**Kick-off: turbocharger with wastegate actuator**

Our truck and bus customers need a turbocharger for their 8 to 11 litre diesels, to pull harder from low speed without overboosting at high speed. We plan 20,000 a year. It is a middle-priced product: cost matters, but so does a breakdown on the road.

**Duty**
- Boost of 2 bar at full load (all pressures are gauge).
- Exhaust up to 700 °C and 4.5 bar ahead of the turbine. The manifold keeps two groups of cylinders apart, and we want their pulses kept apart as far as practicable.
- The exhaust bypass stays shut below 0.9 bar of boost and is wide open by 2.5 bar. It works on boost air alone and survives 3 bar.
- Engine oil at 2.1 to 4 bar, and 6 bar when cold. Take no more than 4.5 litres a minute at 4 bar. Oil drains by gravity, within 10° of plumb. The manifold's tilt isn't settled yet.

**Room and mass**
- 300 mm along the rotor, 265 mm wide, 320 mm high.
- 22 kg at most.

**Connections, all fixed**
- Manifold: four M10 studs at 90.5 x 71.5 mm. Ordinary hand tools must reach the nuts.
- Exhaust pipe: six-lobed flange, 86 mm bore, six M8 on a 121 mm circle.
- Intake hose: 100 mm bore. Charge pipe: V-band flange, 75.5 mm, facing down.
- Oil feed and drain: two M8 each, 38.1 and 50.8 mm apart. Drain bore at least 19 mm.

**Making it**
We machine, grind, weld, balance and assemble. Our suppliers cover forging, plastics, powder metal, rubber, pressing, extrusion, springs, heat treatment, plating, catalogue hardware, and die, sand and investment casting.

The designer's answer:

**What boost, exhaust and oil ask for**

1. **Speed.** Boost of 2 bar is a pressure ratio of 3. At 75% efficiency the air needs 1005 × 293 × (3^0.286 − 1) / 0.75 = 145 kJ/kg. With a work factor of 0.75, the tip speed is √(145,000 / 0.75) = 440 m/s. A 99 mm compressor wheel reaches that at 85,000 rpm. The air leaves at about 165 °C.

2. **Gas loads.** Exhaust at 4.5 bar on the 100 mm turbine joint pushes with 3.5 kN. Boost on the 174 mm compressor joint pushes with 4.8 kN.

**A cold middle between two wheels**

3. **Bearings sit between the wheels.** A bearing outside the turbine would stand in 700 °C exhaust. Inboard, one cast iron housing holds both bearings, and oil cools them.

4. **Floating sleeves, not ball bearings.** A 12.2 mm journal at 85,000 rpm has a speed factor of about a million, which calls for costly ceramic balls. Two phosphor bronze sleeves run with 0.05 mm play inside and 0.08 mm outside, so two oil films share the speed. Snap rings keep them in place.

5. **End thrust.** A 4.5 mm sintered bronze plate stands between a hardened collar and the oil slinger. Six ramps a side, 0.02 mm deep, build the oil wedge. End float is 0.08 mm. A 1.6 mm jet feeds the plate. Its screws sit at 0, 120 and 230°, so it fits only with its oil channel over the gallery.

6. **Oil stays in, exhaust stays out.** Split iron rings seal both ends. Their side play, 1.66 − 1.55 = 0.11 mm, exceeds the end float, so the rotor can't rub them sideways. A slinger and baffle keep oil off the compressor seal. A 0.8 mm heat shield covers the turbine end.

**Keeping the pulses apart**

7. **Two scrolls.** One scroll would be simpler to core, but the pulses would merge at the flange. A 6 mm wall parts them to a radius of 56 mm, 13 mm short of the 86 mm wheel.

8. **Wheels.** The turbine has 12 tapered blades, in nickel alloy 713C. The compressor wheel has seven full and seven short blades, in aluminium 354. Its hub stands out 4.5 mm at the back to relieve the bore. 316 stainless and A356 would cost less, but neither carries full speed (see the check).

**A bypass that boost alone can work**

9. **A swinging flap, not a direct poppet.** A diaphragm can 68.5 mm long on the valve's own axis would stand ahead of the exhaust face: 268 + 68.5 = 336.5 mm against 300, and in the pipe's way. A flap on a spindle lets the actuator sit at the cold end, its diaphragm over 80 mm behind the turbine housing.

10. **Flap travel.** A 26 mm valve covers a 20 mm port. A 10.6 mm rod stroke on a 20 mm lever swings it 32°. At the 18 mm arm that lifts it by at least 18 × sin 32° = 9.5 mm, well past the quarter diameter (5 mm) that frees the port. The valve has 0.4 mm play in its arm, to settle flat.

11. **Diaphragm and spring.** Exhaust at 4.5 bar lifts the flap with 141 N, or 127 N at the rod. A diaphragm of 40 mm effective diameter, lifting at 1.15 bar, would allow a spring of only 145 N, which leaves almost no grip. I use 54 mm on the roll. The spring's rate is 81,500 × 4.5⁴ / (8 × 37.5³ × 5) = 15.8 N/mm, so it gives 317 N shut and 485 N open. With the brim flat, the working area is about 2,780 mm² (an estimate), so the valve lifts near 1.15 bar. On the roll it is 2,290 mm², so it is wide open at 2.1 bar.

12. **One bracket, two jobs.** A 3 mm S355 pressing clamps the bearing housing's disc under the eight compressor bolts, and carries the actuator at 30° to the rotor.

13. **Clamping the turbine.** The bearing housing has a 174 mm disc at one end and a 100 mm flange at the other, so no whole ring can slip behind the flange. Three plates with two M8 bolts each slide in from the side. Both flanges stand 0.15 mm proud, so the bolts clamp them.

**How each family is made at 20,000 a year**

- **Turbine housing:** ductile iron with silicon and molybdenum, sand cast with cores. It needs draft, a parting through the scroll, and stock on its seats.
- **Bearing housing:** grey iron, sand cast round one core, then turned from both ends. Oilways are straight drillings.
- **Compressor housing:** A356, gravity die cast round a sand core, then milled.
- **Wheels:** investment cast, the turbine's under vacuum, then balanced in two planes. The compressor wheel is also hot pressed and aged to T6. Blades taper and blend at the root.
- **Shaft:** 42CrMo4, headed, welded to its wheel, induction hardened and ground in one holding.
- **Collar and slinger:** turned, hardened, ground. **Sleeves and spigot:** turned. **Spring:** coiled with closed ends.
- **Thrust plate, seal plate, bush:** sintered, then finished where fits matter.
- **Can, cap, piston, guide, shield, baffle:** drawn sheet with generous radii, pierced after drawing.
- **Cover, lever, clamp plates:** blanked 304.
- **Valve, rod, lever pin:** headed from wire. **End link:** forged. **Spindle:** investment cast in 310.
- **Diaphragm:** silicone, moulded onto an aramid ply.

**Bought**

Bolts, nuts, washers, studs, dowel, screws, snap and retaining rings, seal rings, O-rings, E-clip, elbow, hose and clips.

**Order of assembly**

1. Weld shaft to turbine wheel; harden, grind, balance.
2. Fit snap rings and sleeves, then the heat shield, then the rotor with its seal ring.
3. Add collar, thrust plate, baffle, slinger with seal plate, and retaining ring.
4. Fit compressor wheel and left-hand nut; spin the core and trim its balance at the nut.
5. Press bush and dowel into the turbine housing; fit spindle and valve, weld the lever on with the valve held shut, and bolt on the cover.
6. Stand the core turbine end up, lay the bracket on its disc, lower the turbine housing on and clamp it.
7. Build and crimp the actuator, set its link and lock the jam nut. Pass the link through the loose bracket onto the lever pin, and fit the lock nuts.
8. Bolt on the compressor housing through the bracket; clip the link.
9. Fit elbow and hose; check the opening pressure with air.

**Check against the brief**

- **2 bar boost:** to be tested; both wheels must pass burst and speed-cycling tests before release. At 85,000 rpm a turbine blade tapering from 3.7 mm at 13.4 mm radius to 2 mm at 43 mm pulls about 380 MPa at its root; hot 316 would yield near 115, but 713C yields near 700. The compressor bore sees an estimated 210 MPa, about what A356-T6 yields at. 354-T6 yields near 250, which leaves 250 / 210 − 1 = 19% when cold. The wheel's yield at running heat and its fatigue life must be worked out before release.
- **700 °C:** to be tested. Plain ductile iron serves to about 650 °C; with silicon and molybdenum the housing's iron serves to about 750, 50 over the duty. Bush, spindle and valve are in 310, which resists scaling to about 1,000 °C. Shut, the spring bends the spindle's 13 x 5 mm arm, 12 mm from the valve's axis, with 317 × 20 / 18 × 12 / 54 = 78 MPa; 310 yields above 100 at 700 °C, but under a load that stands for hours it creeps at less. Its creep has to be calculated, and the arm thickened if it sags too far. A long hot run with the valve shut must show that the arm keeps its grip.
- **4.5 bar exhaust:** to be tested.
- **Pulses apart:** met, to within 13 mm of the wheel.
- **Bypass from 0.9 to 2.5 bar:** to be tested. I expect 1.15 to 2.1 bar, or about 1.04 at the start with 1 bar of exhaust helping. Above about 2.4 bar of exhaust the valve would lift before 0.9, so we must ask the buyer for the exhaust pressure there; if it is higher, the spring needs more preload. Wide open is only just above rated boost. The 20 mm port opens only the scroll nearer the exhaust outlet; whether that stops overboost at high speed is still to be calculated from the engine's gas flow.
- **Boost air alone:** met; a hose from the compressor housing feeds the diaphragm. **3 bar at the actuator:** to be tested.
- **Oil flow:** to be tested; I estimate 3.7 litres a minute at 4 bar. At 2.1 bar it falls to about 2.5, which is lean; we need the bearings' heat at that flow, and wider oilways if it is too much.
- **6 bar cold oil:** to be tested.
- **Drain within 10° of plumb: missed** with the manifold face upright, where it stands 27° off. Before release, the bearing housing must be turned between rearranged clamps to suit the manifold's tilt, once that is settled (27° for an upright face), because tilting the unit instead, by at least 17°, spoils the width and the charge outlet (below). The model doesn't yet have the turned housing or the rearranged clamps.
- **Size: width missed once tilted.** With the manifold face upright it is about 272 x 237 x 290 mm, which fits. Tilted 17° for the drain, the actuator swings outward and the width grows to about 269 mm, 4 mm too much. More tilt makes it worse. **Mass:** met, 19 kg against 22.
- **Connections:** sizes met, drawn as the brief gives them; the drain bore is 20 mm against at least 19. The charge outlet faces straight down only with the manifold face upright, so the tilt for the drain turns it at least 17° off. The wastegate cover's bolt heads stand 2.7 mm above the exhaust face, so only the lobed flange fits.
- **Manifold nuts:** met; three take a socket, the lower rear one a ring spanner.
- **Middle price:** not costed.
- **Breakdown on the road:** not shown; it needs an endurance run on the engine.
- **Castings:** section the first ones at the exhaust outlet and the V-band, where small voids are likeliest.

design.py (build123d, millimetres) builds the pieces and their assembly, and ends with product, the parts list, where each made piece names the folder of its shop programs. Its other words: bodies: what moves as one, the first standing still; joins: how the copies of a body hold; joints: a tree, each at 0 in the pose drawn; holds_by: the pair that keeps a setting, or hand, or load; flexible: thin and springy; stops: copies that meet at the end of a range; loops: pins that close a linkage; springs: their two ends; order: each copy with the way it comes from, and how far; show: about six seconds of the product at work; stands: false if it is held, hung or bolted down; mounted: what a wall, door or bench holds; tube: a soft hose that may be pinched shut; part_of: the larger machine; yearly: how many are made in a year; spec: the ratings, loads, sizes and flows of such a product. Part 1 of 2:

FILE: design.py
"""Turbocharger with wastegate actuator, for a commercial diesel engine."""

import math
from functools import cache

from build123d import *


# Housings and rotor are drawn about the rotor's axis Z, with Y up and the exhaust outlet's face at Z = 0.
AXIS_HEIGHT = 129
DRAFT = 1
NIP = 0.15  # both flanges of the bearing housing stand proud of their recesses, so that the bolts clamp them

# Turbine housing
T_FRONT, T_MID, T_BACK = -48, -87.5, -130
T_CROWN, T_EDGE, T_WALL = 7, 10, 6  # draft of the scroll's crown, its edge radius and its wall
SPIRAL_CENTRE, SPIRAL_START = (15.5, -3.5), 81
DRUM_ARCS = [(107.5, 167), (92, 255), (78, 380), (-8, 270)]  # radius, and the angle at which it ends
SCROLL_ARCS = [(107.5 - T_WALL, 167), (78, 265), (68, 355), (55, 410), (-2.5, 265)]
THROAT_R, DIVIDER_R, PORT_CORNER = 50, 56, 13
FLANGE_X, FLANGE_T, FLANGE_Y, FLANGE_SIZE = 86, 11, 59.5, (115, 98)
INLET_HOLES, INLET_HOLE_D = (90.5, 71.5), 11.5  # manifold flange, four M10 bolts
NUT_SEAT_D, NUT_SEAT_DEPTH, SPANNER_L = 24, 1.5, 30  # a flat for each nut's washer, and room beside the neck for its socket
SEAT_CUTTER = (70, 4)  # the scroll bars a spot facer, so a side cutter faces each corner of the flange
OUTLET_D, OUTLET_PCD, OUTLET_ANGLES = 86, 121, range(50, 360, 60)  # six-lobed exhaust pipe flange, M8
LOBE_R, LOBE_W, OUTLET_WALL = 71, 25, 5.5
T_BOSS_D, T_PILOT_D, T_FLANGE_T, T_BOLT_PCD = 132, 100, 6, 116
GATE_X, GATE_Y, CHAMBER_D, CHAMBER_BORE = 15, 85, 63, 40
COVER_Z, COVER_D, COVER_T, COVER_PCD, COVER_RECESS_D = -6, 64, 4, 51, 73
COVER_ANGLES = (90, 210, 330)
BLOCK_X, BLOCK_TOP, BLOCK_Z, BOSS_TOP, BOSS_D = -21.5, 111, (-61, -8), 117.5, 26
SEAT_Z, PORT_D = -40, 20
DATUM_PAD, DATUM_PAD_D = (-76.5, -4), 12.5

# Wastegate
SPINDLE_X, SPINDLE_Z, SPINDLE_D, SPINDLE_END_D = -3, -29, 9.85, 8  # with room to grow when hot
BUSH_Y, BUSH_D, BUSH_BORE, PRESS = (94, 118.8), 14, 10, 0.04
BUSH_HEAD_D, BUSH_SEAT_Y = 17, 116.5  # the head stops on a spot face
DOWEL_AT, DOWEL_D, DOWEL_L = (4.7, 107), 3, 28  # m6 in an H7 hole under the cover; it locks the bush by a groove
VALVE_D, VALVE_T, STEM_D, TAIL_D, ARM_T, WASHER_T, RIVET_D, RIVET_H = 26, 3.5, 8, 6.2, 5, 1.6, 9, 2
VALVE_PLAY = 0.4  # lets the valve settle flat on its seat
LEVER_Y, LEVER_L, LEVER_W, LEVER_T, SWING = 119, 20, 16, 3, 32
PIN_D, PIN_H, PIN_SHANK_D, CLIP_D, CLIP_T = 8, 9.2, 6, 7, 0.9
ROD_Y, ROD_ANGLE, ROD_D, ROD_PITCH = 125.25, 30, 7.94, 1.058  # 5/16-24 UNF
LINK_L, LINK_D, EYE_D, EYE_T, LINK_THREAD = 64.5, 11, 20, 5.5, 26
REACH, ROD_END, ROD_THREAD = 180.5, 135.5, 64  # the can's floor to the pin, and to the rod's end

# Actuator, along its rod, with the can's floor at Z = 0
SHEET = 1.5
CAN_SMALL_D, CAN_D, CRIMP_D = 52.5, 61, 72
STEP_Z, CRIMP_Z, CAP_Z, SPIGOT_Z = -19, -42, -68.5, -56
STUD_PCD, STUD_ANGLE, CAN_HOLE_D = 35, 26, 12
STUD_HOLE_D, STUD_HEAD_D, STUD_HEAD_H = 6.1, 10, 1.2
DIAPHRAGM_T, PLY_T, BEAD_T, BEAD_W, DIAPHRAGM_GRIP = 0.8, 0.25, 2, 2.4, 1.6
PISTON_D, PISTON_Z, PISTON_RIM_D, PISTON_RIM_Z, SPRING_SEAT_D, GUIDE_HOLE_D = 50, -64.5, 55, -31.1, 30, 9
SPRING_D, SPRING_WIRE, SPRING_COILS, SPRING_FREE = 42, 4.5, 5, 80  # the valve lifts at 1.15 bar and is wide open at 2.1 bar
ROD_HEAD_D, ROD_HEAD_H = 13, 2.5
HOSE_D, HOSE_BORE, SPIGOT_D, SPIGOT_L, SPIGOT_COLLAR = 12.7, 6.4, 7, 20, 2

# Bracket
BRACKET_Z, BRACKET_T, BEND_R, RING_D, RING_BORE = -180, 3, 3, 202, 168
NOTCH_ANGLE, NOTCH_W, NOTCH_SPAN, NOTCH_R = 31.5, 15, 176, 2
SHELF_R, SHELF_TURN, SHELF_ANGLE = 103.5, 4.5, 45  # the bend passes outside the ring
FOLD_Y, FOLD_Z, MOUNT_D = (3, 127), -165, 55
TOOLING_HOLES = [(-46, 90.5, 6.5), (-86, 77, 8)]
C_BOLT_PCD, C_BOLT_ANGLES = 186, [238.5 + 43 * k for k in range(8)]  # with a wider gap over the air outlet
LOCK_WASHER_T, CLAMP_WASHER_T = 0.7, 0.8

# Compressor housing
C_MID, C_WALL, C_RING_D, C_BOSS_D, C_BOSS_BLEND = -211, 5, 186, 14, 4
C_SCROLL = [(270, 82, 14), (315, 80, 16), (360, 78, 18), (405, 77, 20), (450, 76, 22), (495, 75, 24.5), (540, 75, 27)]  # angle, radius, half thickness
C_PIPE = [(-73.5, -30, 28), (-70.5, -58, 29), (-67, -88, 30), (-63, -120, 31)]  # x, y, half thickness
VBAND_D, VBAND_NECK_D, VBAND_LIP, VBAND_ANGLE = 75.5, 66, 2.6, 20  # V-band clamp flange
SNOUT_Z, SNOUT_D, SNOUT_BORE, HOSE_SEAT_D, BEAD_Z = -268, 102, 90, 100, -263  # 100 mm intake hose
SLEEVE_Z, SLEEVE_D, BLEED_Z, BLEED_W = -245, 78, -219, 3
PAD_X, PAD_Y, PAD_Z = (-82, -44), (-89, -32), -242.5
ELBOW_AT, ELBOW_ANGLE = (-54, -60), 115

# Bearing housing, with its oil inlet toward +Y
CLOCK = -27
DISC_D, DISC_Z, BODY_D, BODY_Z = 174, -190.5, 66, -168.5
DISC_BACK = [(81.5, -177.5), (53, -173)]
OIL_Z, OIL_PAD_Y, OIL_PAD_T, FEED_HOLES, DRAIN_HOLES, DRAIN_D = -155, 47, 11, 38.1, 50.8, 20  # two-bolt oil flanges, M8
NOSE_Z, SEAL_BORE, BORE_D, JOURNAL_Z, JOURNAL_L = -101.5, 20.5, 19, (-128.5, -154.5), 11
SNAP_D, SNAP_T, SNAP_W, FEED_D, FEED_W, GALLERY_Y, GALLERY_D = 19.6, 1, 1.05, 28, 3, 14.5, 4
THRUST_Z, THRUST_T, THRUST_PCD, THRUST_LOBES, END_FLOAT = -166, 4.5, 36, (0, 120, 240), 0.08
THRUST_ANGLES = (0, 120, 230)  # one screw is out of step, so the thrust bearing fits only with its channel over the gallery
PADS, RAMP_R, RAMP_ANGLE, RAMP_DEPTH = 6, 10, 40, 0.02  # tapered lands on both thrust faces, inside a dam
GROOVE_W, GROOVE_DEPTH, CHANNEL_ARC = 1.8, 1, (55, 90)  # an oil groove has the section of the jet; the channel ends over the gallery
JET_D, JET_SLOPE, JET_BELOW = 1.6, 30, 1  # the jet starts below the channel's rim, and passes 2.5 litres a minute at 4 bar
SPILL_W, SPILL_Y = 8, -20  # drains the thrust collar's room into the sump
RECESS_D, LEDGE_Z, PLATE_D, RETAINER_T, RETAINER_W, RETAINER_LIP = 52, -173, 62, 1.75, 1.8, 4.5
CORD, O_GROOVE_W, O_GROOVE_H = 2.5, 3.3, 2
O_LEAD, O_LEAD_ANGLE = 0.6, 20  # eases the seal plate's O-ring out of the retaining ring's groove
THIN = 0.8  # heat shield and oil baffle

# Rotor
JOURNAL_D, SHAFT_D, STEM_PLAY, BOSS_Z, SEAL_BOSS_D, SHAFT_END = 12.2, 8, 0.01, (-112, -101), 20, -240
TURBINE_D, EXDUCER_D, TURBINE_Z, TURBINE_TIP_Z, EXDUCER_Z, TURBINE_BEND, TURBINE_BLADES = 86, 75, -98, -83, -62, 5, 12
IMPELLER_D, INDUCER_D, IMPELLER_Z, IMPELLER_TIP_Z, INDUCER_Z, IMPELLER_NOSE, IMPELLER_BLADES = 99, 67, -188, -196, -226, -229, 7
IMPELLER_HUB_Z = -183.5  # the hub stands out at the back, which relieves the bore
BLADE_ROOT_T, BLADE_TIP_T, SPLITTER_START = 2.8, 1.8, 0.3
RIM_WRAP, INDUCER_WRAP = 35, 15  # the blades are swept back 30 degrees at the rim, and lead by 58 at the inducer's tip
ROOT_R, BOSS_BLEND, TURBINE_NOSE, LEAD_IN = 1, 2.5, -53, 0.4
# Each wheel is balanced to 1 g mm at its nose and its back; the cuts are drawn at their least, and the balancer sets their angle and depth
BALANCE_D, BALANCE_DEPTH = 10, 0.1
TURBINE_CUTS, IMPELLER_CUTS = [(-11, TURBINE_NOSE), (23, TURBINE_Z)], [(-12, IMPELLER_NOSE), (38, IMPELLER_Z)]  # x and z
TIP_GAP, HOT_GAP, COLLAR_D, COLLAR_T, COLLAR_HUB_D, FLINGER_D, SLINGER_BORE = 0.5, 0.7, 22, 3, 12, 27, 16
RING_W, RING_GROOVE_W, T_RING_Z, C_RING_Z = 1.55, 1.66, -107, -179.5
T_RING_H, C_RING_H = 0.9, 0.8  # the iron seal rings are slim enough to spread over boss and slinger

# Worked out
BRACKET_FACE = BRACKET_Z + BRACKET_T
T_FACE, C_FACE = T_BACK + NIP, BRACKET_Z - NIP
SHIELD_Z = T_BACK + T_FLANGE_T
COLLAR_Z = THRUST_Z + END_FLOAT / 2
SLINGER_Z = THRUST_Z - THRUST_T - END_FLOAT / 2
SHOULDER_Z = COLLAR_Z + COLLAR_T
PLATE_Z = IMPELLER_Z + TIP_GAP + RETAINER_LIP + RETAINER_W
ARM_L = GATE_X - SPINDLE_X
STROKE = round(LEVER_L * math.sin(math.radians(SWING)), 1)
SNAP_Z = [z + side * (JOURNAL_L / 2 + 0.7) for z in JOURNAL_Z for side in (1, -1)]
T_BOLT_ANGLES = [90 + CLOCK + 60 * k for k in range(6)]
SPRING_Z = (PISTON_Z + SHEET, -2 * SHEET)
ROTOR = Pos(0, 0, AXIS_HEIGHT) * Plane.YZ.location
CORE = ROTOR * Rot(0, 0, CLOCK)
UP = Rot(-90, 0, 0)  # turns a piece's Z to Y
FLIP = Rot(180, 0, 0)
LEVER = Pos(SPINDLE_X, 0, SPINDLE_Z) * Rot(0, ROD_ANGLE, 0)
EYE = LEVER * Pos(LEVER_L, ROD_Y, 0)
CAN = EYE * Pos(0, 0, -REACH)
MOUNT = (CAN * Pos(0, 0, BRACKET_T)).position
FOLD_X = MOUNT.X + (BEND_R - (BRACKET_FACE + BEND_R - MOUNT.Z) * math.cos(math.radians(ROD_ANGLE))) / math.sin(math.radians(ROD_ANGLE)) - BEND_R
SPIGOT = CAN * Pos(0, -CAN_D / 2, SPIGOT_Z) * UP * FLIP
ELBOW = Pos(*ELBOW_AT, PAD_Z) * Rot(0, 0, ELBOW_ANGLE)
ELBOW_BARB = Pos(7, 0, -8) * Rot(0, 90, 0)
BASE = (Align.CENTER, Align.CENTER, Align.MIN)


def polar(r, angle, centre=(0, 0)):
    return centre[0] + r * math.cos(math.radians(angle)), centre[1] + r * math.sin(math.radians(angle))


def tan(angle):
    return math.tan(math.radians(angle))


def outline(corners):
    """The face inside corners (x, y) or (x, y, radius)."""
    face = Face(Wire.make_polygon([c[:2] for c in corners]))
    for x, y, radius in (c for c in corners if len(c) > 2):
        face = face.fillet_2d(radius, [face.vertices().sort_by_distance((x, y))[0]])
    return face if face.normal_at().Z > 0 else -face


def turned(corners):
    """Corners (r, z) or (r, z, radius), revolved about Z."""
    with BuildPart() as body:
        with BuildSketch(Plane.XZ):
            add(outline(corners))
        revolve(axis=Axis.Z)
    return body.part


def beside(path, gap):
    """The path that runs gap to the left of another."""
    points = [Vector(p[:2]) for p in path]
    ways = [(b - a).normalized() for a, b in zip(points, points[1:])]
    moved = []
    for corner, point, a, b in zip(path, points, ways[:1] + ways, ways + ways[-1:]):
        spot = point + (a + b).rotate(Axis.Z, 90) * gap / (1 + a.dot(b))
        moved.append((spot.X, spot.Y, *(r - gap * math.copysign(1, a.cross(b).Z) for r in corner[2:])))
    return moved


def drawn(path, thickness):
    """A round pressing: path is one face of the sheet, and the metal lies to its left."""
    return turned(path + beside(path, thickness)[::-1])


def disc(d, z0, z1, at=(0, 0)):
    return Solid.make_cylinder(d / 2, abs(z1 - z0), Plane((*at, min(z0, z1))))


def drilled(d, depth, thread=0, thread_depth=0, mouth=0):
    """A hole down from Z = 0: countersunk mouth, thread, drilled depth and drill point."""
    top = max(d, thread) / 2
    start = [(mouth / 2, 0), (top, top - mouth / 2)] if mouth else [(top, 0)]
    tapped = [(top, -thread_depth), (d / 2, -thread_depth)] if thread else []
    return turned([(0, 0), *start, *tapped, (d / 2, -depth), (0, -depth - d / 2 * tan(20))])


M8_OUTLET, M8_CLAMP, M8_OIL = (6.8, 22, 8, 18, 9.5), (6.8, 17.5, 8, 15, 9), (6.8, OIL_PAD_T + 5.5, 8, OIL_PAD_T + 3.5, 9)
M6_HOLE, COVER_HOLE, M4_HOLE = (5, 16.5, 6, 14, 7), (5, 11, 6, 9, 7), (3.3, 10.5, 4, 9, 4.6)
DOWEL_HOLE = (DOWEL_D, DOWEL_L + 2.5)
BUSH_SEAT_D, BUSH_MOUTH_D = BUSH_HEAD_D + 1, BUSH_D + 1


def groove(r0, r1, z, width):
    """Corners of a groove from radius r0 to r1, passed toward -Z."""
    return [(r0, z + width / 2), (r1, z + width / 2), (r1, z - width / 2), (r0, z - width / 2)]


def spiral(arcs, neck_x):
    """A turbine scroll in plan: tangent arcs, with a straight neck from both ends to neck_x."""
    angle, point = SPIRAL_START, polar(arcs[0][0], SPIRAL_START, SPIRAL_CENTRE)
    top = (neck_x, point[1] - (neck_x - point[0]) / tan(angle))
    with BuildSketch() as plan:
        with BuildLine():
            Line(top, point)
            for radius, end in arcs:
                centre = polar(-radius, angle, point)
                ThreePointArc(point, polar(radius, (angle + end) / 2, centre), polar(radius, end, centre))
                angle, point = end, polar(radius, end, centre)
            Polyline(point, (neck_x, point[1] - (neck_x - point[0]) / tan(angle)), top)
        make_face()
    return plan.sketch


def crowned(plan, half, radius):
    """A scroll's plan, drafted both ways from the parting, with its edges rounded."""
    with BuildPart() as side:
        extrude(plan, half, dir=(0, 0, 1), taper=T_CROWN)
        fillet(side.faces().sort_by(Axis.Z)[-1].edges().sort_by(Axis.X)[:-1], radius)
        mirror(about=Plane.XY)
    return Pos(0, 0, T_MID) * side.part


def drafted(face, z0, z1, angle=DRAFT):
    """A prism that has face as its outline at z1, and widens toward z0."""
    wide = face.outer_wire().offset_2d(abs(z1 - z0) * tan(angle), kind=Kind.INTERSECTION)
    return Solid.make_loft([Pos(0, 0, z0) * wide, Pos(0, 0, z1) * face.outer_wire()])


@cache
def turbine_drum():
    return crowned(spiral(DRUM_ARCS, FLANGE_X + 6), T_FRONT - T_MID, T_EDGE)


def inlet_flange(stock):
    """Its long edges and its back rise to the parting."""
    w, h, face = FLANGE_SIZE[0] / 2, FLANGE_SIZE[1] / 2, FLANGE_T + stock
    with BuildPart() as flange:
        with BuildSketch(Plane.XZ):
            add(outline([(-0.8, 0), (0.2, w), (face, w), (face + stock * 0.55, 0), (face, -w), (0.2, -w)]))
        extrude(amount=2 * h, both=True)
        with BuildSketch(Plane.YZ):
            add(outline([(h + 2, 0), (h - 0.5, w, 12), (0.5 - h, w, 12), (-h - 2, 0), (0.5 - h, -w, 12), (h - 0.5, -w, 12)]))
        extrude(amount=2 * face, both=True, mode=Mode.INTERSECT)
    return Pos(FLANGE_X, FLANGE_Y, T_MID) * flange.part


CORNERS = [(-1, -1), (-1, 1), (1, 1), (1, -1)]
MANIFOLD_BOLTS = [(FLANGE_X, FLANGE_Y + a * INLET_HOLES[1] / 2, T_MID + b * INLET_HOLES[0] / 2) for a, b in CORNERS]
SEAT_OFFSET = (SEAT_CUTTER[0] - NUT_SEAT_D) / 2 / math.sqrt(2)
SEAT_CUTS = [(x + NUT_SEAT_DEPTH, y + a * SEAT_OFFSET, z + b * SEAT_OFFSET) for (x, y, z), (a, b) in zip(MANIFOLD_BOLTS, CORNERS)]
TO_SCROLL = Rot(0, -90, 0)


def outlet_star():
    """The outlet pipe with its six bolt lobes, in plan."""
    root = OUTLET_D / 2 + OUTLET_WALL
    with BuildSketch() as star:
        Circle(root)
        with PolarLocations(0, 6, OUTLET_ANGLES[0]):
            add(outline([(40, -LOBE_W / 2 - 2.5), (LOBE_R, -LOBE_W / 2, 6), (LOBE_R, LOBE_W / 2, 6), (40, LOBE_W / 2 + 2.5)]))
        fillet([v for v in star.vertices() if abs(math.hypot(v.X, v.Y) - root) < 0.01], 8)
    return star.face()


def spindle_block():
    """The block beside the wastegate chamber, with the spindle's boss blended into its top."""
    (back, front), r = BLOCK_Z, BOSS_D / 2
    root = r + (SPINDLE_Z - back) * tan(DRAFT)
    with BuildPart() as block:
        add(drafted(outline([(BLOCK_X, 50), (GATE_X, 50), (GATE_X, BLOCK_TOP), (BLOCK_X, BLOCK_TOP)]), back, front))
        fillet([e for e in block.edges() if e.center().Z > back + 1 and e.center().Y > 60 and e.center().X < GATE_X - 1], 3)
        with BuildSketch(Plane.XZ.offset(-BOSS_TOP - 1)):
            add(outline([(SPINDLE_X - root, back), (SPINDLE_X + root, back), (SPINDLE_X + r, SPINDLE_Z + r, r - 0.5), (SPINDLE_X - r, SPINDLE_Z + r, r - 0.5)]))
        extrude(amount=12)
        fillet([e for e in block.edges(Select.NEW) if e.center().Z > back + 1], 2)
        split(bisect_by=Plane((0, BOSS_TOP, SPINDLE_Z), z_dir=(0, -1, -tan(DRAFT))))
    return block.part


@cache
def turbine_outside(stock=0):
    """The turbine housing without its passages; stock lies on the machined faces."""
    parting = Plane.XY.offset(T_MID)
    with BuildPart() as body:
        add(turbine_drum().split(parting))
        add(inlet_flange(stock).split(parting))
        fillet([e for e in body.edges(Select.NEW) if e.center().Z > T_MID + 1], 4)
        with Locations([Pos(at) * TO_SCROLL for at in MANIFOLD_BOLTS]):
            add(turned([(0, 0.4), (NUT_SEAT_D / 2 + 1, 0.4, 2), (NUT_SEAT_D / 2, SPANNER_L, 20), (4, SPANNER_L + 22), (0, SPANNER_L + 22)]), mode=Mode.SUBTRACT)
        mirror(about=parting)
        add(turned([(44, T_FRONT + 1), (64, T_FRONT + 1), (59, T_FRONT - 10, 5), (44, T_FRONT - 10)]), mode=Mode.SUBTRACT)
        add(drafted(outlet_star(), T_MID, stock))
        add(drafted(outline([(-18, 30), (36, 30), (43, 60), (GATE_X, GATE_Y), (-18, 60)]), BLOCK_Z[0], COVER_Z - 1))
        add(drafted(Face(Wire.make_circle(CHAMBER_D / 2)), BLOCK_Z[0], COVER_Z + stock).moved(Pos(GATE_X, GATE_Y)))
        add(spindle_block())
        add(turned([(0, T_MID), (T_BOSS_D / 2 + 2, T_MID), (T_BOSS_D / 2, T_FACE - stock), (0, T_FACE - stock)]))
        with Locations((*DATUM_PAD, T_FRONT - 4)):
            Cone(DATUM_PAD_D / 2 + 0.6, DATUM_PAD_D / 2 - 0.4, 5.5, align=BASE)
    return body.part


def scroll_room(past):
    """Both scrolls and the inlet's neck, which runs past the flange."""
    return crowned(spiral(SCROLL_ARCS, FLANGE_X + FLANGE_T + past + 5), T_FRONT - T_MID - T_WALL, PORT_CORNER)

@cache
def turbine_passages(stock=0, past=1):
    """Scrolls, wheel room, outlet, wastegate chamber and bypass; stock lies in the machined bores."""
    half, nozzle = T_FRONT - T_MID - T_WALL, (TURBINE_Z - 0.7, TURBINE_TIP_Z + HOT_GAP)
    shroud, shield = EXDUCER_D / 2 + HOT_GAP - stock, TURBINE_D / 2 + 1.5 - stock
    with BuildPart() as room:
        add(scroll_room(past))
        add(turned([(30, nozzle[0]), (THROAT_R, nozzle[0], 8), (65, T_MID - 19, 12), (77, T_MID - half - 3), (170, T_MID - half - 3), (170, T_MID + half + 3), (72, T_MID + half + 3),
                    (THROAT_R + 12, T_MID + 19, 12), (THROAT_R, nozzle[1], 8), (shield + stock, nozzle[1]), (shield, nozzle[1] - stock) if stock else (shield - 1, nozzle[1]), (30, nozzle[1] - stock)]), mode=Mode.INTERSECT)
        add(turned([(DIVIDER_R, T_MID - T_WALL / 2, 2.5), (170, T_MID - T_WALL / 2), (170, T_MID + T_WALL / 2), (DIVIDER_R, T_MID + T_WALL / 2, 2.5)]), mode=Mode.SUBTRACT)
        add(turned([(0, past), (OUTLET_D / 2, past), (OUTLET_D / 2, -18.5), (shroud, -25 - stock * 1.3), (shroud, nozzle[1] - stock, TURBINE_BEND - HOT_GAP), (shield, nozzle[1] - stock), (shield, T_BACK - past), (0, T_BACK - past)]))
        with BuildPart(mode=Mode.PRIVATE) as chamber:
            add(disc(CHAMBER_BORE, SEAT_Z - 4, past, (GATE_X, GATE_Y)))
            with BuildSketch(Plane.XY.offset(SEAT_Z - 3.5)):
                add(outline([(SPINDLE_X - 8.5, 25), (GATE_X + 15.5, 25), (GATE_X + 15.5, BUSH_Y[0] + 2, 4), (SPINDLE_X - 8.5, BUSH_Y[0] + 2, 4)]))
            extrude(amount=23)
            with Locations((GATE_X, GATE_Y, SEAT_Z - 5)):
                Cylinder(VALVE_D / 2 + 1, 5 + stock, align=BASE, mode=Mode.SUBTRACT)
            add(disc(PORT_D, T_MID + 20, SEAT_Z + 5, (GATE_X, GATE_Y)))
        add(chamber.part)
    return room.part


TURBINE_PILOT = [(T_PILOT_D / 2 + 0.5, T_FACE), (T_PILOT_D / 2, T_FACE + 0.5), (T_PILOT_D / 2, SHIELD_Z + THIN), (TURBINE_D / 2 + 3, SHIELD_Z + THIN), (TURBINE_D / 2 + 1.5, SHIELD_Z + THIN + 1.5)]


def make_turbine_housing():
    with BuildPart() as housing:
        add(turbine_outside())
        add(turbine_passages(), mode=Mode.SUBTRACT)
        add(turned([(0, T_FACE), *TURBINE_PILOT, (0, TURBINE_PILOT[-1][1])]), mode=Mode.SUBTRACT)
        add(disc(COVER_RECESS_D, COVER_Z, 1, (GATE_X, GATE_Y)), mode=Mode.SUBTRACT)
        with Locations([polar(OUTLET_PCD / 2, a) for a in OUTLET_ANGLES]):
            add(drilled(*M8_OUTLET), mode=Mode.SUBTRACT)
        with Locations([(*polar(COVER_PCD / 2, a, (GATE_X, GATE_Y)), COVER_Z) for a in COVER_ANGLES]):
            add(drilled(*COVER_HOLE), mode=Mode.SUBTRACT)
        with Locations((*DOWEL_AT, COVER_Z)):
            add(drilled(*DOWEL_HOLE), mode=Mode.SUBTRACT)
        with Locations([Pos(*polar(T_BOLT_PCD / 2, a), T_FACE) * FLIP for a in T_BOLT_ANGLES]):
            add(drilled(*M8_CLAMP), mode=Mode.SUBTRACT)
        with Locations([Pos(at) * TO_SCROLL for at in MANIFOLD_BOLTS]):
            add(disc(INLET_HOLE_D, -FLANGE_T, 1), mode=Mode.SUBTRACT)
        with Locations([Pos(at) * TO_SCROLL for at in SEAT_CUTS]):
            Cylinder(SEAT_CUTTER[0] / 2, SEAT_CUTTER[1], align=BASE, mode=Mode.SUBTRACT)
        with Locations(Pos(SPINDLE_X, BUSH_SEAT_Y, SPINDLE_Z) * UP):
            Cylinder(BUSH_SEAT_D / 2, 3, align=BASE, mode=Mode.SUBTRACT)
            add(drilled(BUSH_D, BUSH_SEAT_Y - BUSH_Y[0] + 1, mouth=BUSH_MOUTH_D), mode=Mode.SUBTRACT)
    return housing.part


def compressor_scroll(wall=0, past=0):
    """The scroll, which runs on into the outlet pipe; its room starts one wall later than its skin."""
    (start, centre, r), *others = C_SCROLL
    stations = [(start + math.degrees(wall / (centre - r)), centre, r), *others]
    rings = [Wire.make_circle(r - wall, Plane((*polar(centre, a), C_MID), (0, 0, 1), (*polar(1, a + 90), 0))) for a, centre, r in stations]
    pipe = C_PIPE[:-1] + [(C_PIPE[-1][0], C_PIPE[-1][1] - past, C_PIPE[-1][2])]
    rings += [Wire.make_circle(r - wall, Plane((x, y, C_MID), (0, 0, 1), (0, -1, 0))) for x, y, r in pipe]
    return Solid.make_loft(rings)


OUTLET = Pos(C_PIPE[-1][0], -AXIS_HEIGHT, C_MID) * UP


@cache
def compressor_outside(stock=0):
    """The compressor housing without its passages; stock lies on the machined faces."""
    face, neck, rim, lip, seat = C_FACE + stock, VBAND_NECK_D / 2, VBAND_D / 2 + stock, VBAND_LIP + stock / 2, HOSE_SEAT_D / 2
    with BuildPart() as body:
        add(compressor_scroll())
        with Locations([(*polar(C_BOLT_PCD / 2, a), C_MID) for a in C_BOLT_ANGLES]):
            Cone(C_BOSS_D / 2 + 0.7, C_BOSS_D / 2, face - C_MID, align=BASE)
        fillet([e for e in body.edges(Select.NEW) if (e @ 0).X < C_BOSS_D - C_BOLT_PCD / 2], C_BOSS_BLEND)  # the boss that stands on the outlet pipe
        add(turned([(0, face), (C_RING_D / 2, face), (C_RING_D / 2 + 1, C_MID), (C_RING_D / 2 - 0.5, C_MID - 7, 5), (SLOT_R[0] - 4, C_MID - 7, 3), (SLOT_R[0] - 9, C_MID - 0.5, 3),
                    (SNOUT_D / 2 + 1.2, C_MID - 0.5, 3), (SNOUT_D / 2, SLEEVE_Z), (seat, SLEEVE_Z - 1), (seat, BEAD_Z + 2), (SNOUT_D / 2 + 0.5, BEAD_Z, 2), (seat - 1, SNOUT_Z), (0, SNOUT_Z)]))
        with Locations(OUTLET):
            add(turned([(0, -stock), (rim, -stock), (rim, lip), (neck, lip + (rim - neck) * tan(VBAND_ANGLE)), (neck, 7.5), (neck - 3, 10.5), (0, 10.5)]))
        add(drafted(outline([(PAD_X[0], PAD_Y[0], 2), (PAD_X[1], PAD_Y[0], 2), (PAD_X[1], PAD_Y[1], 2), (PAD_X[0], PAD_Y[1], 2)]), C_MID - 2, PAD_Z, 2))
    return body.part


DIFFUSER_Z = IMPELLER_TIP_Z - TIP_GAP
SHROUD_R = INDUCER_D / 2 + TIP_GAP
SHROUD_BEND = 12 + TIP_GAP
SLOT_R = (75, 83)


@cache
def compressor_passages(stock=0, past=1):
    """Inlet, ring passage, wheel room, diffuser, scroll and outlet; stock lies on the machined faces."""
    shroud, wall, pilot = SHROUD_R - stock, DIFFUSER_Z + stock, DISC_D / 2 - stock
    with BuildPart() as room:
        add(compressor_scroll(C_WALL, past=AXIS_HEIGHT + C_PIPE[-1][1] + past))
        add(turned([(0, BRACKET_Z + 9), (DISC_D / 2 + 4.5, BRACKET_Z + 9), (DISC_D / 2 + 4.5, DISC_Z - C_WALL, 3), (SLOT_R[0], DISC_Z - C_WALL), (SLOT_R[0], DIFFUSER_Z - C_WALL), (0, DIFFUSER_Z - C_WALL)]), mode=Mode.SUBTRACT)
        with Locations([(*polar(C_BOLT_PCD / 2, a), BRACKET_Z - 8) for a in C_BOLT_ANGLES]):
            add(turned([(0, 0), (6.5, 0), (6.5, -13, 4), (0, -13)]), mode=Mode.SUBTRACT)
        add(turned([(0, BRACKET_Z + past), (pilot, BRACKET_Z + past), (pilot, DISC_Z + stock), (SLOT_R[1], DISC_Z + stock), (SLOT_R[1], C_MID - 2, 3), (SLOT_R[0] - 1, C_MID - 2, 3), (SLOT_R[0] - 1, wall),
                    (shroud, wall, SHROUD_BEND - TIP_GAP + stock), (shroud, SLEEVE_Z), (SLEEVE_D / 2, SLEEVE_Z), (SLEEVE_D / 2, BLEED_Z + 10, 2.5), (SNOUT_BORE / 2, BLEED_Z + 10, 2.5), (SNOUT_BORE / 2, SNOUT_Z - past), (0, SNOUT_Z - past)]))
        with Locations((0, 0, SLEEVE_Z + 2)), PolarLocations((SLEEVE_D + SNOUT_BORE) / 4, 4, 45):
            Box(10, C_WALL, BLEED_Z + 9 - SLEEVE_Z, align=BASE, mode=Mode.SUBTRACT)
    return room.part


ELBOW_HOLE, ELBOW_PITCH = (8.8, 20, 9.73, 10, 10.5), 0.907  # 1/8 inch pipe thread


def make_compressor_housing():
    with BuildPart() as housing:
        add(compressor_outside())
        add(compressor_passages(), mode=Mode.SUBTRACT)
        add(turned([(0, C_FACE), (DISC_D / 2 + 1, C_FACE), (DISC_D / 2, C_FACE - tan(60)), (0, C_FACE - tan(60))]), mode=Mode.SUBTRACT)
        add(disc(SLEEVE_D + 2, BLEED_Z - BLEED_W / 2, BLEED_Z + BLEED_W / 2), mode=Mode.SUBTRACT)
        with Locations([(*polar(C_BOLT_PCD / 2, a), C_FACE) for a in C_BOLT_ANGLES]):
            add(drilled(*M6_HOLE), mode=Mode.SUBTRACT)
        with Locations(ELBOW * FLIP):
            add(drilled(*ELBOW_HOLE), mode=Mode.SUBTRACT)
    return housing.part


# The bearing housing's turned faces: turbine end, compressor end, and the bore from the compressor end
NOSE = [(SEAL_BORE / 2 - 2, NOSE_Z), (17, NOSE_Z), (41, NOSE_Z - 15), (41, SHIELD_Z), (T_PILOT_D / 2 - 0.53, SHIELD_Z), (T_PILOT_D / 2 - 0.03, SHIELD_Z - 0.5), (T_PILOT_D / 2 - 0.03, T_BACK)]
DISC_RIM = DISC_D / 2 - 0.08
O_RING_Z = ((BRACKET_Z + DISC_Z) / 2 - 0.4, PLATE_Z + 4)
COLLAR_ROOM_R, COLLAR_ROOM_Z = COLLAR_D / 2 + 0.5, SHOULDER_Z + 0.6
RECESS = [(IMPELLER_D / 2 + 1, DISC_Z), (IMPELLER_D / 2 + 1, IMPELLER_Z + TIP_GAP), (PLATE_D / 2 + 0.8, IMPELLER_Z + TIP_GAP), (PLATE_D / 2, IMPELLER_Z + TIP_GAP + 1.4), (PLATE_D / 2, LEDGE_Z), (RECESS_D / 2, LEDGE_Z),
          (RECESS_D / 2, THRUST_Z), (COLLAR_ROOM_R, THRUST_Z), (COLLAR_ROOM_R, COLLAR_ROOM_Z), (BORE_D / 2, COLLAR_ROOM_Z)]
CLAMP_R = 44  # the turbine flange is faced down to here


def oil_pad(holes, middle, stock):
    """A two-bolt flange toward +Y, on its neck."""
    end, face, back = holes / 2 + 9.5, OIL_PAD_Y + stock, OIL_PAD_Y - OIL_PAD_T
    with BuildPart() as pad:
        with BuildSketch():
            add(outline([(-40, face), (0, face + stock / 2), (40, face), (40, back), (0, back - 1), (-40, back)]))
        extrude(amount=middle, both=True)
        with BuildSketch(Plane.XZ):
            add(outline([(end, -7.5, 8), (end, 7.5, 8), (0, middle / 2 + 0.5, 12), (-end, 7.5, 8), (-end, -7.5, 8), (0, -middle / 2 - 0.5, 12)]))
        extrude(amount=-2 * face, mode=Mode.INTERSECT)
        with Locations(UP):
            add(disc(middle - 2, 20, OIL_PAD_Y - 2))
    return Pos(0, 0, OIL_Z) * pad.part


def bearing_outside(ends, stock=0):
    """The bearing housing without its passages. ends: its section from the disc's back round to the turbine flange's back."""
    with BuildPart() as body:
        add(turned([*ends, (CLAMP_R - 1, T_BACK - 1.8), (BODY_D / 2, T_BACK - 2.8, 3), (BODY_D / 2, BODY_Z, 0.8), *DISC_BACK[::-1]]))
        add(oil_pad(FEED_HOLES, 24, stock))
        add(oil_pad(DRAIN_HOLES, 30, stock).rotate(Axis.Z, 180))
    return body.part


@cache
def oil_sump(past=1):
    """The room behind the turbine seal, the sump under the bearings, and the drain."""
    with BuildPart() as sump:
        with BuildSketch(Plane.XY.offset(THRUST_Z - 4)):
            Circle(RECESS_D / 2 + 1.5)
            with Locations((0, -30)):
                RectangleRounded(30, 21, 3, mode=Mode.INTERSECT)
        extrude(amount=BOSS_Z[0] - 2 - THRUST_Z + 4)
        add(turned([(0, BOSS_Z[0] + 1), (22, BOSS_Z[0] + 1, 3), (22, SNAP_Z[0] + 2.5, 3), (0, SNAP_Z[0] + 2.5)]))
        with Locations((0, -14, sum(JOURNAL_Z) / 2)):
            Box(10, 18, 8)
        with Locations(Pos(0, 0, OIL_Z) * UP):
            add(disc(DRAIN_D, -OIL_PAD_Y - past, -22))
    return sump.part


BEARING_GROOVES = sorted([(z, SNAP_D, SNAP_W) for z in SNAP_Z] + [(z, FEED_D, FEED_W) for z in JOURNAL_Z])
RETAINER_GROOVE = (PLATE_Z - RETAINER_W / 2, PLATE_D + 3, RETAINER_W)
O_LEAD_IN = [(PLATE_D / 2 + O_LEAD, PLATE_Z), (PLATE_D / 2, PLATE_Z + O_LEAD / tan(O_LEAD_ANGLE))]
GALLERY_DEPTH, FEED_HOLE = JOURNAL_Z[0] + 2 - THRUST_Z, (6, OIL_PAD_Y - GALLERY_Y, 0, 0, 10)


def make_bearing_housing():
    rim = [(DISC_BACK[0][0], BRACKET_Z), (DISC_RIM, BRACKET_Z), *groove(DISC_RIM, DISC_D / 2 - O_GROOVE_H, O_RING_Z[0], O_GROOVE_W), (DISC_RIM, DISC_Z + 0.5), (DISC_RIM - 0.5, DISC_Z)]
    with BuildPart() as housing:
        add(bearing_outside([*rim, (0, DISC_Z), (0, NOSE_Z), *NOSE[1:], (CLAMP_R - 1, T_BACK)]))
        add(oil_sump(), mode=Mode.SUBTRACT)
        add(turned([(0, DISC_Z), *RECESS, (BORE_D / 2, BOSS_Z[0]), (SEAL_BORE / 2, BOSS_Z[0]), (SEAL_BORE / 2, NOSE_Z - 1.4), (SEAL_BORE / 2 + 0.8, NOSE_Z), (0, NOSE_Z)]), mode=Mode.SUBTRACT)
        for z, d, width in [*BEARING_GROOVES, RETAINER_GROOVE]:
            add(disc(d, z - width / 2, z + width / 2), mode=Mode.SUBTRACT)
        add(turned([(0, PLATE_Z), *O_LEAD_IN, (0, O_LEAD_IN[-1][1])]), mode=Mode.SUBTRACT)
        with Locations([Pos(*polar(THRUST_PCD / 2, a), THRUST_Z) * FLIP for a in THRUST_ANGLES]):
            add(drilled(*M4_HOLE), mode=Mode.SUBTRACT)
        with BuildSketch(Plane.XY.offset(THRUST_Z)):
            SlotCenterPoint((0, SPILL_Y / 2), (0, SPILL_Y), SPILL_W)
        extrude(amount=COLLAR_ROOM_Z - THRUST_Z, mode=Mode.SUBTRACT)
        with Locations(Pos(0, GALLERY_Y, THRUST_Z) * FLIP):
            add(drilled(GALLERY_D, GALLERY_DEPTH), mode=Mode.SUBTRACT)
        with Locations(Pos(0, OIL_PAD_Y, OIL_Z) * UP):
            add(drilled(*FEED_HOLE), mode=Mode.SUBTRACT)
        for turn, holes in ((0, FEED_HOLES), (180, DRAIN_HOLES)):
            with Locations(Rot(0, 0, turn) * Pos(0, OIL_PAD_Y, OIL_Z) * UP), GridLocations(holes, 0, 2, 1):
                add(drilled(*M8_OIL), mode=Mode.SUBTRACT)
    return housing.part


def twisted(section, stations):
    """A section, turned by an angle at each station along the axis."""
    return Solid.make_loft([Pos(0, 0, z) * Rot(0, 0, angle) * section.outer_wire() for z, angle in stations])


TURBINE_VANE, EXDUCER_WRAP = [(9, -2), (46, -0.9), (46, 0.9), (9, 2)], -24
TURBINE_TWIST = [(TURBINE_Z + (EXDUCER_Z - TURBINE_Z) * f, EXDUCER_WRAP * max(f, 0) ** 4) for f in (-0.03, 0.25, 0.5, 0.62, 0.75, 0.88, 1.02)]
TURBINE_BOSS, TURBINE_HUB_END = [(SEAL_BOSS_D / 2, BOSS_Z[1]), (SEAL_BOSS_D / 2, TURBINE_Z, BOSS_BLEND)], EXDUCER_Z + 2
STUB_D, STUB_H = 10, 2.5  # centres the shaft in the wheel for welding
WELD_SEAT = (STUB_D + 0.03, STUB_H + 0.5)


def balance_cuts(cuts):
    return [disc(BALANCE_D, z - BALANCE_DEPTH, z + BALANCE_DEPTH, (x, 0)) for x, z in cuts]


def turbine_shroud(stock=0):
    tip, exducer = TURBINE_D / 2 + stock, EXDUCER_D / 2 + stock
    return [(exducer, EXDUCER_Z), (exducer, TURBINE_TIP_Z + stock, TURBINE_BEND - stock), (tip, TURBINE_TIP_Z + stock), (tip, TURBINE_Z)]


def turbine_wheel(stock=0):
    """Tapered radial blades, bent back toward the outlet and blended into the hub; stock lies on their tips."""
    vane = twisted(outline(TURBINE_VANE), TURBINE_TWIST) & turned([(0, EXDUCER_Z), *turbine_shroud(stock), (0, TURBINE_Z)])
    vane = vane.split(Plane(polar(EXDUCER_D / 2, EXDUCER_WRAP), z_dir=polar(1, EXDUCER_WRAP + 95)))  # blunts the trailing edge toward its tip
    with BuildPart() as wheel:
        add(turned([(0, BOSS_Z[1]), *TURBINE_BOSS, (30, TURBINE_Z), (30, TURBINE_Z + 2, 1.5), (13, TURBINE_Z + 5, 16), (13, TURBINE_HUB_END), (0, TURBINE_HUB_END)]))
        with PolarLocations(0, TURBINE_BLADES):
            add(vane)
        fillet([e for e in wheel.edges(Select.NEW) if e.center().Z > TURBINE_Z + 0.01], ROOT_R)
        with BuildSketch(Plane.XY.offset(TURBINE_HUB_END)):  # for a 19 mm twelve-point socket
            for turn in (0, 30):
                RegularPolygon(9.4, 6, major_radius=False, rotation=turn)
        extrude(amount=TURBINE_NOSE - TURBINE_HUB_END)
    return wheel.part


def make_turbine_wheel():
    with BuildPart() as wheel:
        add(turbine_wheel())
        with Locations(Pos(0, 0, BOSS_Z[1]) * FLIP):
            Hole(WELD_SEAT[0] / 2, WELD_SEAT[1])
        add(balance_cuts(TURBINE_CUTS), mode=Mode.SUBTRACT)
    return wheel.part


BLADE_END = IMPELLER_D / 2 + 2
BLADE_ROOT = [(9.5, INDUCER_Z), (13, DISC_Z - 2, 28), (BLADE_END, DISC_Z + 0.5)]
BLADE_TIP = [(INDUCER_D / 2 + 2, INDUCER_Z), (INDUCER_D / 2 + 2, IMPELLER_TIP_Z - 2, SHROUD_BEND - 2), (BLADE_END, IMPELLER_TIP_Z - 2)]


def meridian(corners):
    with BuildLine(Plane.XZ) as path:
        FilletPolyline([c[:2] for c in corners], radius=corners[1][2])
    return path.wire()

def compressor_blade(start):
    """Lofted along the air's way, from start to the rim. It flares into the hub, tapers to its tip and thins to its leading edge."""
    roots, tips, sections = meridian(BLADE_ROOT), meridian(BLADE_TIP), []
    for k, share in enumerate((0.65, 0.9, 1, 1, 1, 1, 1, 0.9, 0.85, 0.8, 0.8)):
        along = start + (1 - start) * k / 10
        root, span = roots @ along, tips @ along - roots @ along
        flank = [(share * BLADE_ROOT_T / 2 + 2, -1), (share * BLADE_ROOT_T / 2, 0.2, 1.5 * ROOT_R), (share * BLADE_TIP_T / 2, span.length)]
        section = outline(flank + [(-x, *rest) for x, *rest in flank[::-1]])
        wrap = RIM_WRAP * (1 - along) + INDUCER_WRAP * (1 - along) ** 5
        sections.append(Rot(0, 0, wrap) * Plane(root, (0, 1, 0), Vector(0, 1, 0).cross(span)).location * section.outer_wire())
    return Solid.make_loft(sections)


def compressor_shroud(stock=0):
    inducer = INDUCER_D / 2 + stock
    return [(inducer, IMPELLER_NOSE - stock), (inducer, IMPELLER_TIP_Z - stock, SHROUD_BEND - stock), (IMPELLER_D / 2 + stock, IMPELLER_TIP_Z - stock)]


def compressor_back(stock=0):
    return [(10, IMPELLER_HUB_Z + stock), (26, IMPELLER_Z + stock, 30), (IMPELLER_D / 2 + stock, IMPELLER_Z + stock)]


def compressor_wheel(stock=0):
    """Full and short blades; stock lies on their tips and on both ends."""
    back, nose = IMPELLER_HUB_Z + 2, IMPELLER_NOSE - 2
    with BuildPart() as wheel:
        add(turned([(0, back), (BLADE_END + 2, back), (BLADE_END + 2, BLADE_ROOT[2][1] + 0.1), BLADE_ROOT[1], (9, nose), (0, nose)]))
        for turn, start in ((0, 0), (180 / IMPELLER_BLADES, SPLITTER_START)):
            with PolarLocations(0, IMPELLER_BLADES, turn):
                add(compressor_blade(start))
        add(turned([(0, IMPELLER_NOSE - stock), *compressor_shroud(stock), *compressor_back(stock)[::-1], (0, IMPELLER_HUB_Z + stock)]), mode=Mode.INTERSECT)
    return wheel.part


def make_compressor_wheel():
    with BuildPart() as wheel:
        add(compressor_wheel())
        with Locations((0, 0, IMPELLER_HUB_Z)):
            Hole(SHAFT_D / 2)
        add(balance_cuts(IMPELLER_CUTS), mode=Mode.SUBTRACT)
    return wheel.part


SHAFT_THREAD, SHAFT_PITCH = 13, 1.25  # M8 left-hand
THREAD_END, BLANK_R = SHAFT_END + SHAFT_THREAD, (SHAFT_D - 0.65 * SHAFT_PITCH) / 2
SHAFT_TIP = [(SHAFT_D / 2 - 0.8, SHAFT_END), (SHAFT_D / 2, SHAFT_END + 0.8), (SHAFT_D / 2, THREAD_END), (BLANK_R, THREAD_END), (BLANK_R, THREAD_END + 2)]
T_RING_GROOVE_D, C_RING_GROOVE_D = (d - 2 * h - 0.4 for d, h in ((SEAL_BORE, T_RING_H), (SLINGER_BORE, C_RING_H)))
STEM_R, NECK_Z = (SHAFT_D - STEM_PLAY) / 2, BOSS_Z[0] - 3
SHAFT_SHANK = [(STEM_R, THREAD_END + 3), (STEM_R, SHOULDER_Z, LEAD_IN), (JOURNAL_D / 2 - LEAD_IN, SHOULDER_Z), (JOURNAL_D / 2, SHOULDER_Z + 2 * LEAD_IN), (JOURNAL_D / 2, NECK_Z)]
SHAFT_BOSS = [(SEAL_BOSS_D / 2, BOSS_Z[0] - 1), *groove(SEAL_BOSS_D / 2, T_RING_GROOVE_D / 2, T_RING_Z, RING_GROOVE_W)[::-1], (SEAL_BOSS_D / 2, BOSS_Z[1])]
STUB_Z = BOSS_Z[1] + STUB_H


def ring(outer, inner, z0, z1):
    return disc(outer, z0, z1) - disc(inner, z0, z1)


def make_shaft():
    return turned([(0, SHAFT_END), *SHAFT_TIP, *SHAFT_SHANK, *SHAFT_BOSS, (STUB_D / 2, BOSS_Z[1]), (STUB_D / 2, STUB_Z), (0, STUB_Z)])


SLEEVE_OD, SLEEVE_ID, OIL_HOLE_D = BORE_D - 0.08, JOURNAL_D + 0.05, 2


def make_journal_bearing():
    with BuildPart() as bearing:
        Cylinder(SLEEVE_OD / 2, JOURNAL_L)
        chamfer(bearing.edges().filter_by(GeomType.CIRCLE), 0.3)
        Hole(SLEEVE_ID / 2)
        chamfer(bearing.edges(Select.LAST).filter_by(GeomType.CIRCLE), LEAD_IN)
        with PolarLocations(0, 3, angular_range=180):
            Cylinder(OIL_HOLE_D / 2, BORE_D, rotation=(0, 90, 0), mode=Mode.SUBTRACT)
    return bearing.part


THRUST_BORE, THRUST_SCREW = COLLAR_HUB_D + 1, (4.5, 9.2)
THRUST_MIDDLE = Plane.XY.offset(THRUST_T / 2)
CHANNEL_DEPTH = GALLERY_D / 2 / tan(JET_SLOPE)  # a vee, whose flank stands square to the jet
JET = Plane(Rot(0, 0, 360 / PADS) * Pos(GALLERY_Y - GALLERY_D / 2 + JET_BELOW * tan(JET_SLOPE), 0, THRUST_T - JET_BELOW) * Rot(0, -90 - JET_SLOPE, 0))
JET_L = JET.origin.Z / math.sin(math.radians(JET_SLOPE))


def thrust_blank(stock=0):
    """A rounded triangle on Z = 0. On both faces, grooves lead oil from the bore to each pad."""
    with BuildPart() as plate:
        with BuildSketch(THRUST_MIDDLE):
            add(outline([(*polar(39, a), 14) for a in THRUST_LOBES]))
            Circle(THRUST_BORE / 2, mode=Mode.SUBTRACT)
        extrude(amount=-THRUST_T / 2 - stock)
        with PolarLocations(0, PADS):
            add(drafted(outline([(5, -GROOVE_W / 2), (RAMP_R, -GROOVE_W / 2), (RAMP_R, GROOVE_W / 2), (5, GROOVE_W / 2)]), -1, GROOVE_DEPTH, 12), mode=Mode.SUBTRACT)
        mirror(about=THRUST_MIDDLE)
    return plate.part


def make_thrust_bearing():
    """From each groove a ramp rises to a flat land, the way the rotor turns. A channel in the seat leads the gallery's oil to a jet, which feeds one groove and so the bore."""
    slope = math.degrees(RAMP_DEPTH / polar(RAMP_R, RAMP_ANGLE)[1])
    with BuildPart() as ramp:
        with BuildSketch(Plane.XY.rotated((-slope, 0, 0))):
            Circle(RAMP_R)
            Polygon((0, 0), polar(2 * RAMP_R, -RAMP_ANGLE), polar(2 * RAMP_R, 5), align=None, mode=Mode.INTERSECT)
            Circle(THRUST_BORE / 2 - 1, mode=Mode.SUBTRACT)
        extrude(amount=-1)
    with BuildPart() as plate:
        add(thrust_blank())
        with PolarLocations(0, PADS, RAMP_ANGLE):
            add([ramp.part, ramp.part.mirror(THRUST_MIDDLE)], mode=Mode.SUBTRACT)
        with Locations([Pos(polar(THRUST_PCD / 2, a)) * FLIP for a in THRUST_ANGLES]):
            CounterSinkHole(THRUST_SCREW[0] / 2, THRUST_SCREW[1] / 2, counter_sink_angle=90)
        with BuildSketch(Plane.XZ.rotated((0, 0, CHANNEL_ARC[0]))), Locations((GALLERY_Y, THRUST_T)):
            Polygon((-GALLERY_D / 2, 0), (0, -CHANNEL_DEPTH), (GALLERY_D / 2, 0), align=None)
        revolve(axis=Axis.Z, revolution_arc=CHANNEL_ARC[1] - CHANNEL_ARC[0], mode=Mode.SUBTRACT)
        with Locations([Pos(*polar(GALLERY_Y, a), THRUST_T) * Rot(0, 0, a) for a in CHANNEL_ARC]):
            add(turned([(0, 0), (GALLERY_D / 2, 0), (0, -CHANNEL_DEPTH)]), mode=Mode.SUBTRACT)
        with Locations(JET):
            add(disc(JET_D, -1, JET_L), mode=Mode.SUBTRACT)
    return plate.part


COLLAR_L, SLINGER_L, COLLAR_MOUTH = SHOULDER_Z - SLINGER_Z, SLINGER_Z - IMPELLER_HUB_Z, 0.5


def collar_profile(stock=0):
    return [(COLLAR_HUB_D / 2, COLLAR_L + stock), (COLLAR_HUB_D / 2, COLLAR_T + stock, LEAD_IN), (COLLAR_D / 2, COLLAR_T + stock), (COLLAR_D / 2, -stock)]


def slinger_profile(stock=0):
    body = SLINGER_BORE / 2 - 0.3
    return [(body - 0.5 - stock, SLINGER_L + stock), (body, SLINGER_L - 0.5), (body, 5, 0.6), (FLINGER_D / 2, 5), (FLINGER_D / 2, 3.5), (COLLAR_D / 2, 2.5), (COLLAR_D / 2, -stock)]


def make_thrust_collar():
    return turned([(SHAFT_D / 2, COLLAR_L), *collar_profile(), (SHAFT_D / 2 + COLLAR_MOUTH, 0), (SHAFT_D / 2, COLLAR_MOUTH)])


def make_oil_slinger():
    z = SLINGER_Z - C_RING_Z
    with BuildPart() as slinger:
        add(turned([(SHAFT_D / 2, SLINGER_L), *slinger_profile(), (SHAFT_D / 2, 0)]))
        add(ring(SLINGER_BORE, C_RING_GROOVE_D, z - RING_GROOVE_W / 2, z + RING_GROOVE_W / 2), mode=Mode.SUBTRACT)
    return slinger.part


PLATE_T, PLATE_R, PLATE_GROOVE_Z = LEDGE_Z - THIN - PLATE_Z, PLATE_D / 2 - 0.08, O_RING_Z[1] - PLATE_Z
PLATE_FLOOR = PLATE_T - 2.7
PLATE_DISH = [(RECESS_D / 2, PLATE_T), (RECESS_D / 2 - 1, PLATE_FLOOR)]
PLATE_BORE = [(SLINGER_BORE / 2 + 0.8, PLATE_FLOOR), (SLINGER_BORE / 2, PLATE_FLOOR - 1.4), (SLINGER_BORE / 2, 0)]  # its lead-in closes the seal ring


def make_seal_plate():
    rim = groove(PLATE_R, PLATE_D / 2 - O_GROOVE_H, PLATE_GROOVE_Z, O_GROOVE_W)[::-1]
    return turned([(PLATE_R, 0), *rim, (PLATE_R, PLATE_T), *PLATE_DISH, *PLATE_BORE])


# Pressings: one face of the sheet from the middle outward, with the metal to its left
SHIELD = [(13, TURBINE_Z - 1 - THIN), (TURBINE_D / 2 + 0.2, TURBINE_Z - 1 - THIN, 3), (TURBINE_D / 2 + 0.2, SHIELD_Z, 2.6), (T_PILOT_D / 2 - 0.4, SHIELD_Z)]
BAFFLE = [(COLLAR_D / 2 + 1, 1.5), (16.5, 1.5, 2), (19.5, 0, 2.8), (PLATE_D / 2 - 0.4, 0)]
BAFFLE_SLOT_R, BAFFLE_SLOTS, BAFFLE_SLOT = 23.5, 8, (14, 3)  # at the rim, far from the seal; the lowest drain its room
GRIP_Z = CRIMP_Z - 2 * SHEET  # the can's flange on the diaphragm
RIM_R, RIM_Z = CRIMP_D / 2 - SHEET - 0.6, GRIP_Z - DIAPHRAGM_GRIP / 2
CAN_WALL = [(CAN_HOLE_D / 2, -SHEET), (CAN_SMALL_D / 2 - SHEET, -SHEET, 2), (CAN_SMALL_D / 2 - SHEET, STEP_Z + 0.6, 3.5), (CAN_D / 2 - SHEET, STEP_Z - 2, 2), (CAN_D / 2 - SHEET, GRIP_Z, 2.5), (RIM_R, GRIP_Z)]
CAP_WALL = [(0, CAP_Z), (CAN_D / 2, CAP_Z, 3), (CAN_D / 2, GRIP_Z - DIAPHRAGM_GRIP - SHEET, 1), (CRIMP_D / 2, GRIP_Z - DIAPHRAGM_GRIP - SHEET, SHEET + 0.6)]
CAP_LIP = [(CRIMP_D / 2, CRIMP_Z, SHEET + 0.6), (CRIMP_D / 2 - 4, CRIMP_Z)]
PISTON = [(ROD_D / 2 + 0.1, PISTON_Z + ROD_HEAD_H), (SPRING_SEAT_D / 2 - 4, PISTON_Z + ROD_HEAD_H, 2), (SPRING_SEAT_D / 2, PISTON_Z, 3), (PISTON_D / 2, PISTON_Z, 3.5),
          (PISTON_D / 2, PISTON_RIM_Z - SHEET, 1.5), (PISTON_RIM_D / 2, PISTON_RIM_Z - SHEET)]
GUIDE = [(GUIDE_HOLE_D / 2, -SHEET - 4), (SPRING_SEAT_D / 2 - 3, -SHEET - 4, 3), (SPRING_SEAT_D / 2 + 1, -2 * SHEET, 2), (SPRING_D / 2 + 1.5, -2 * SHEET)]
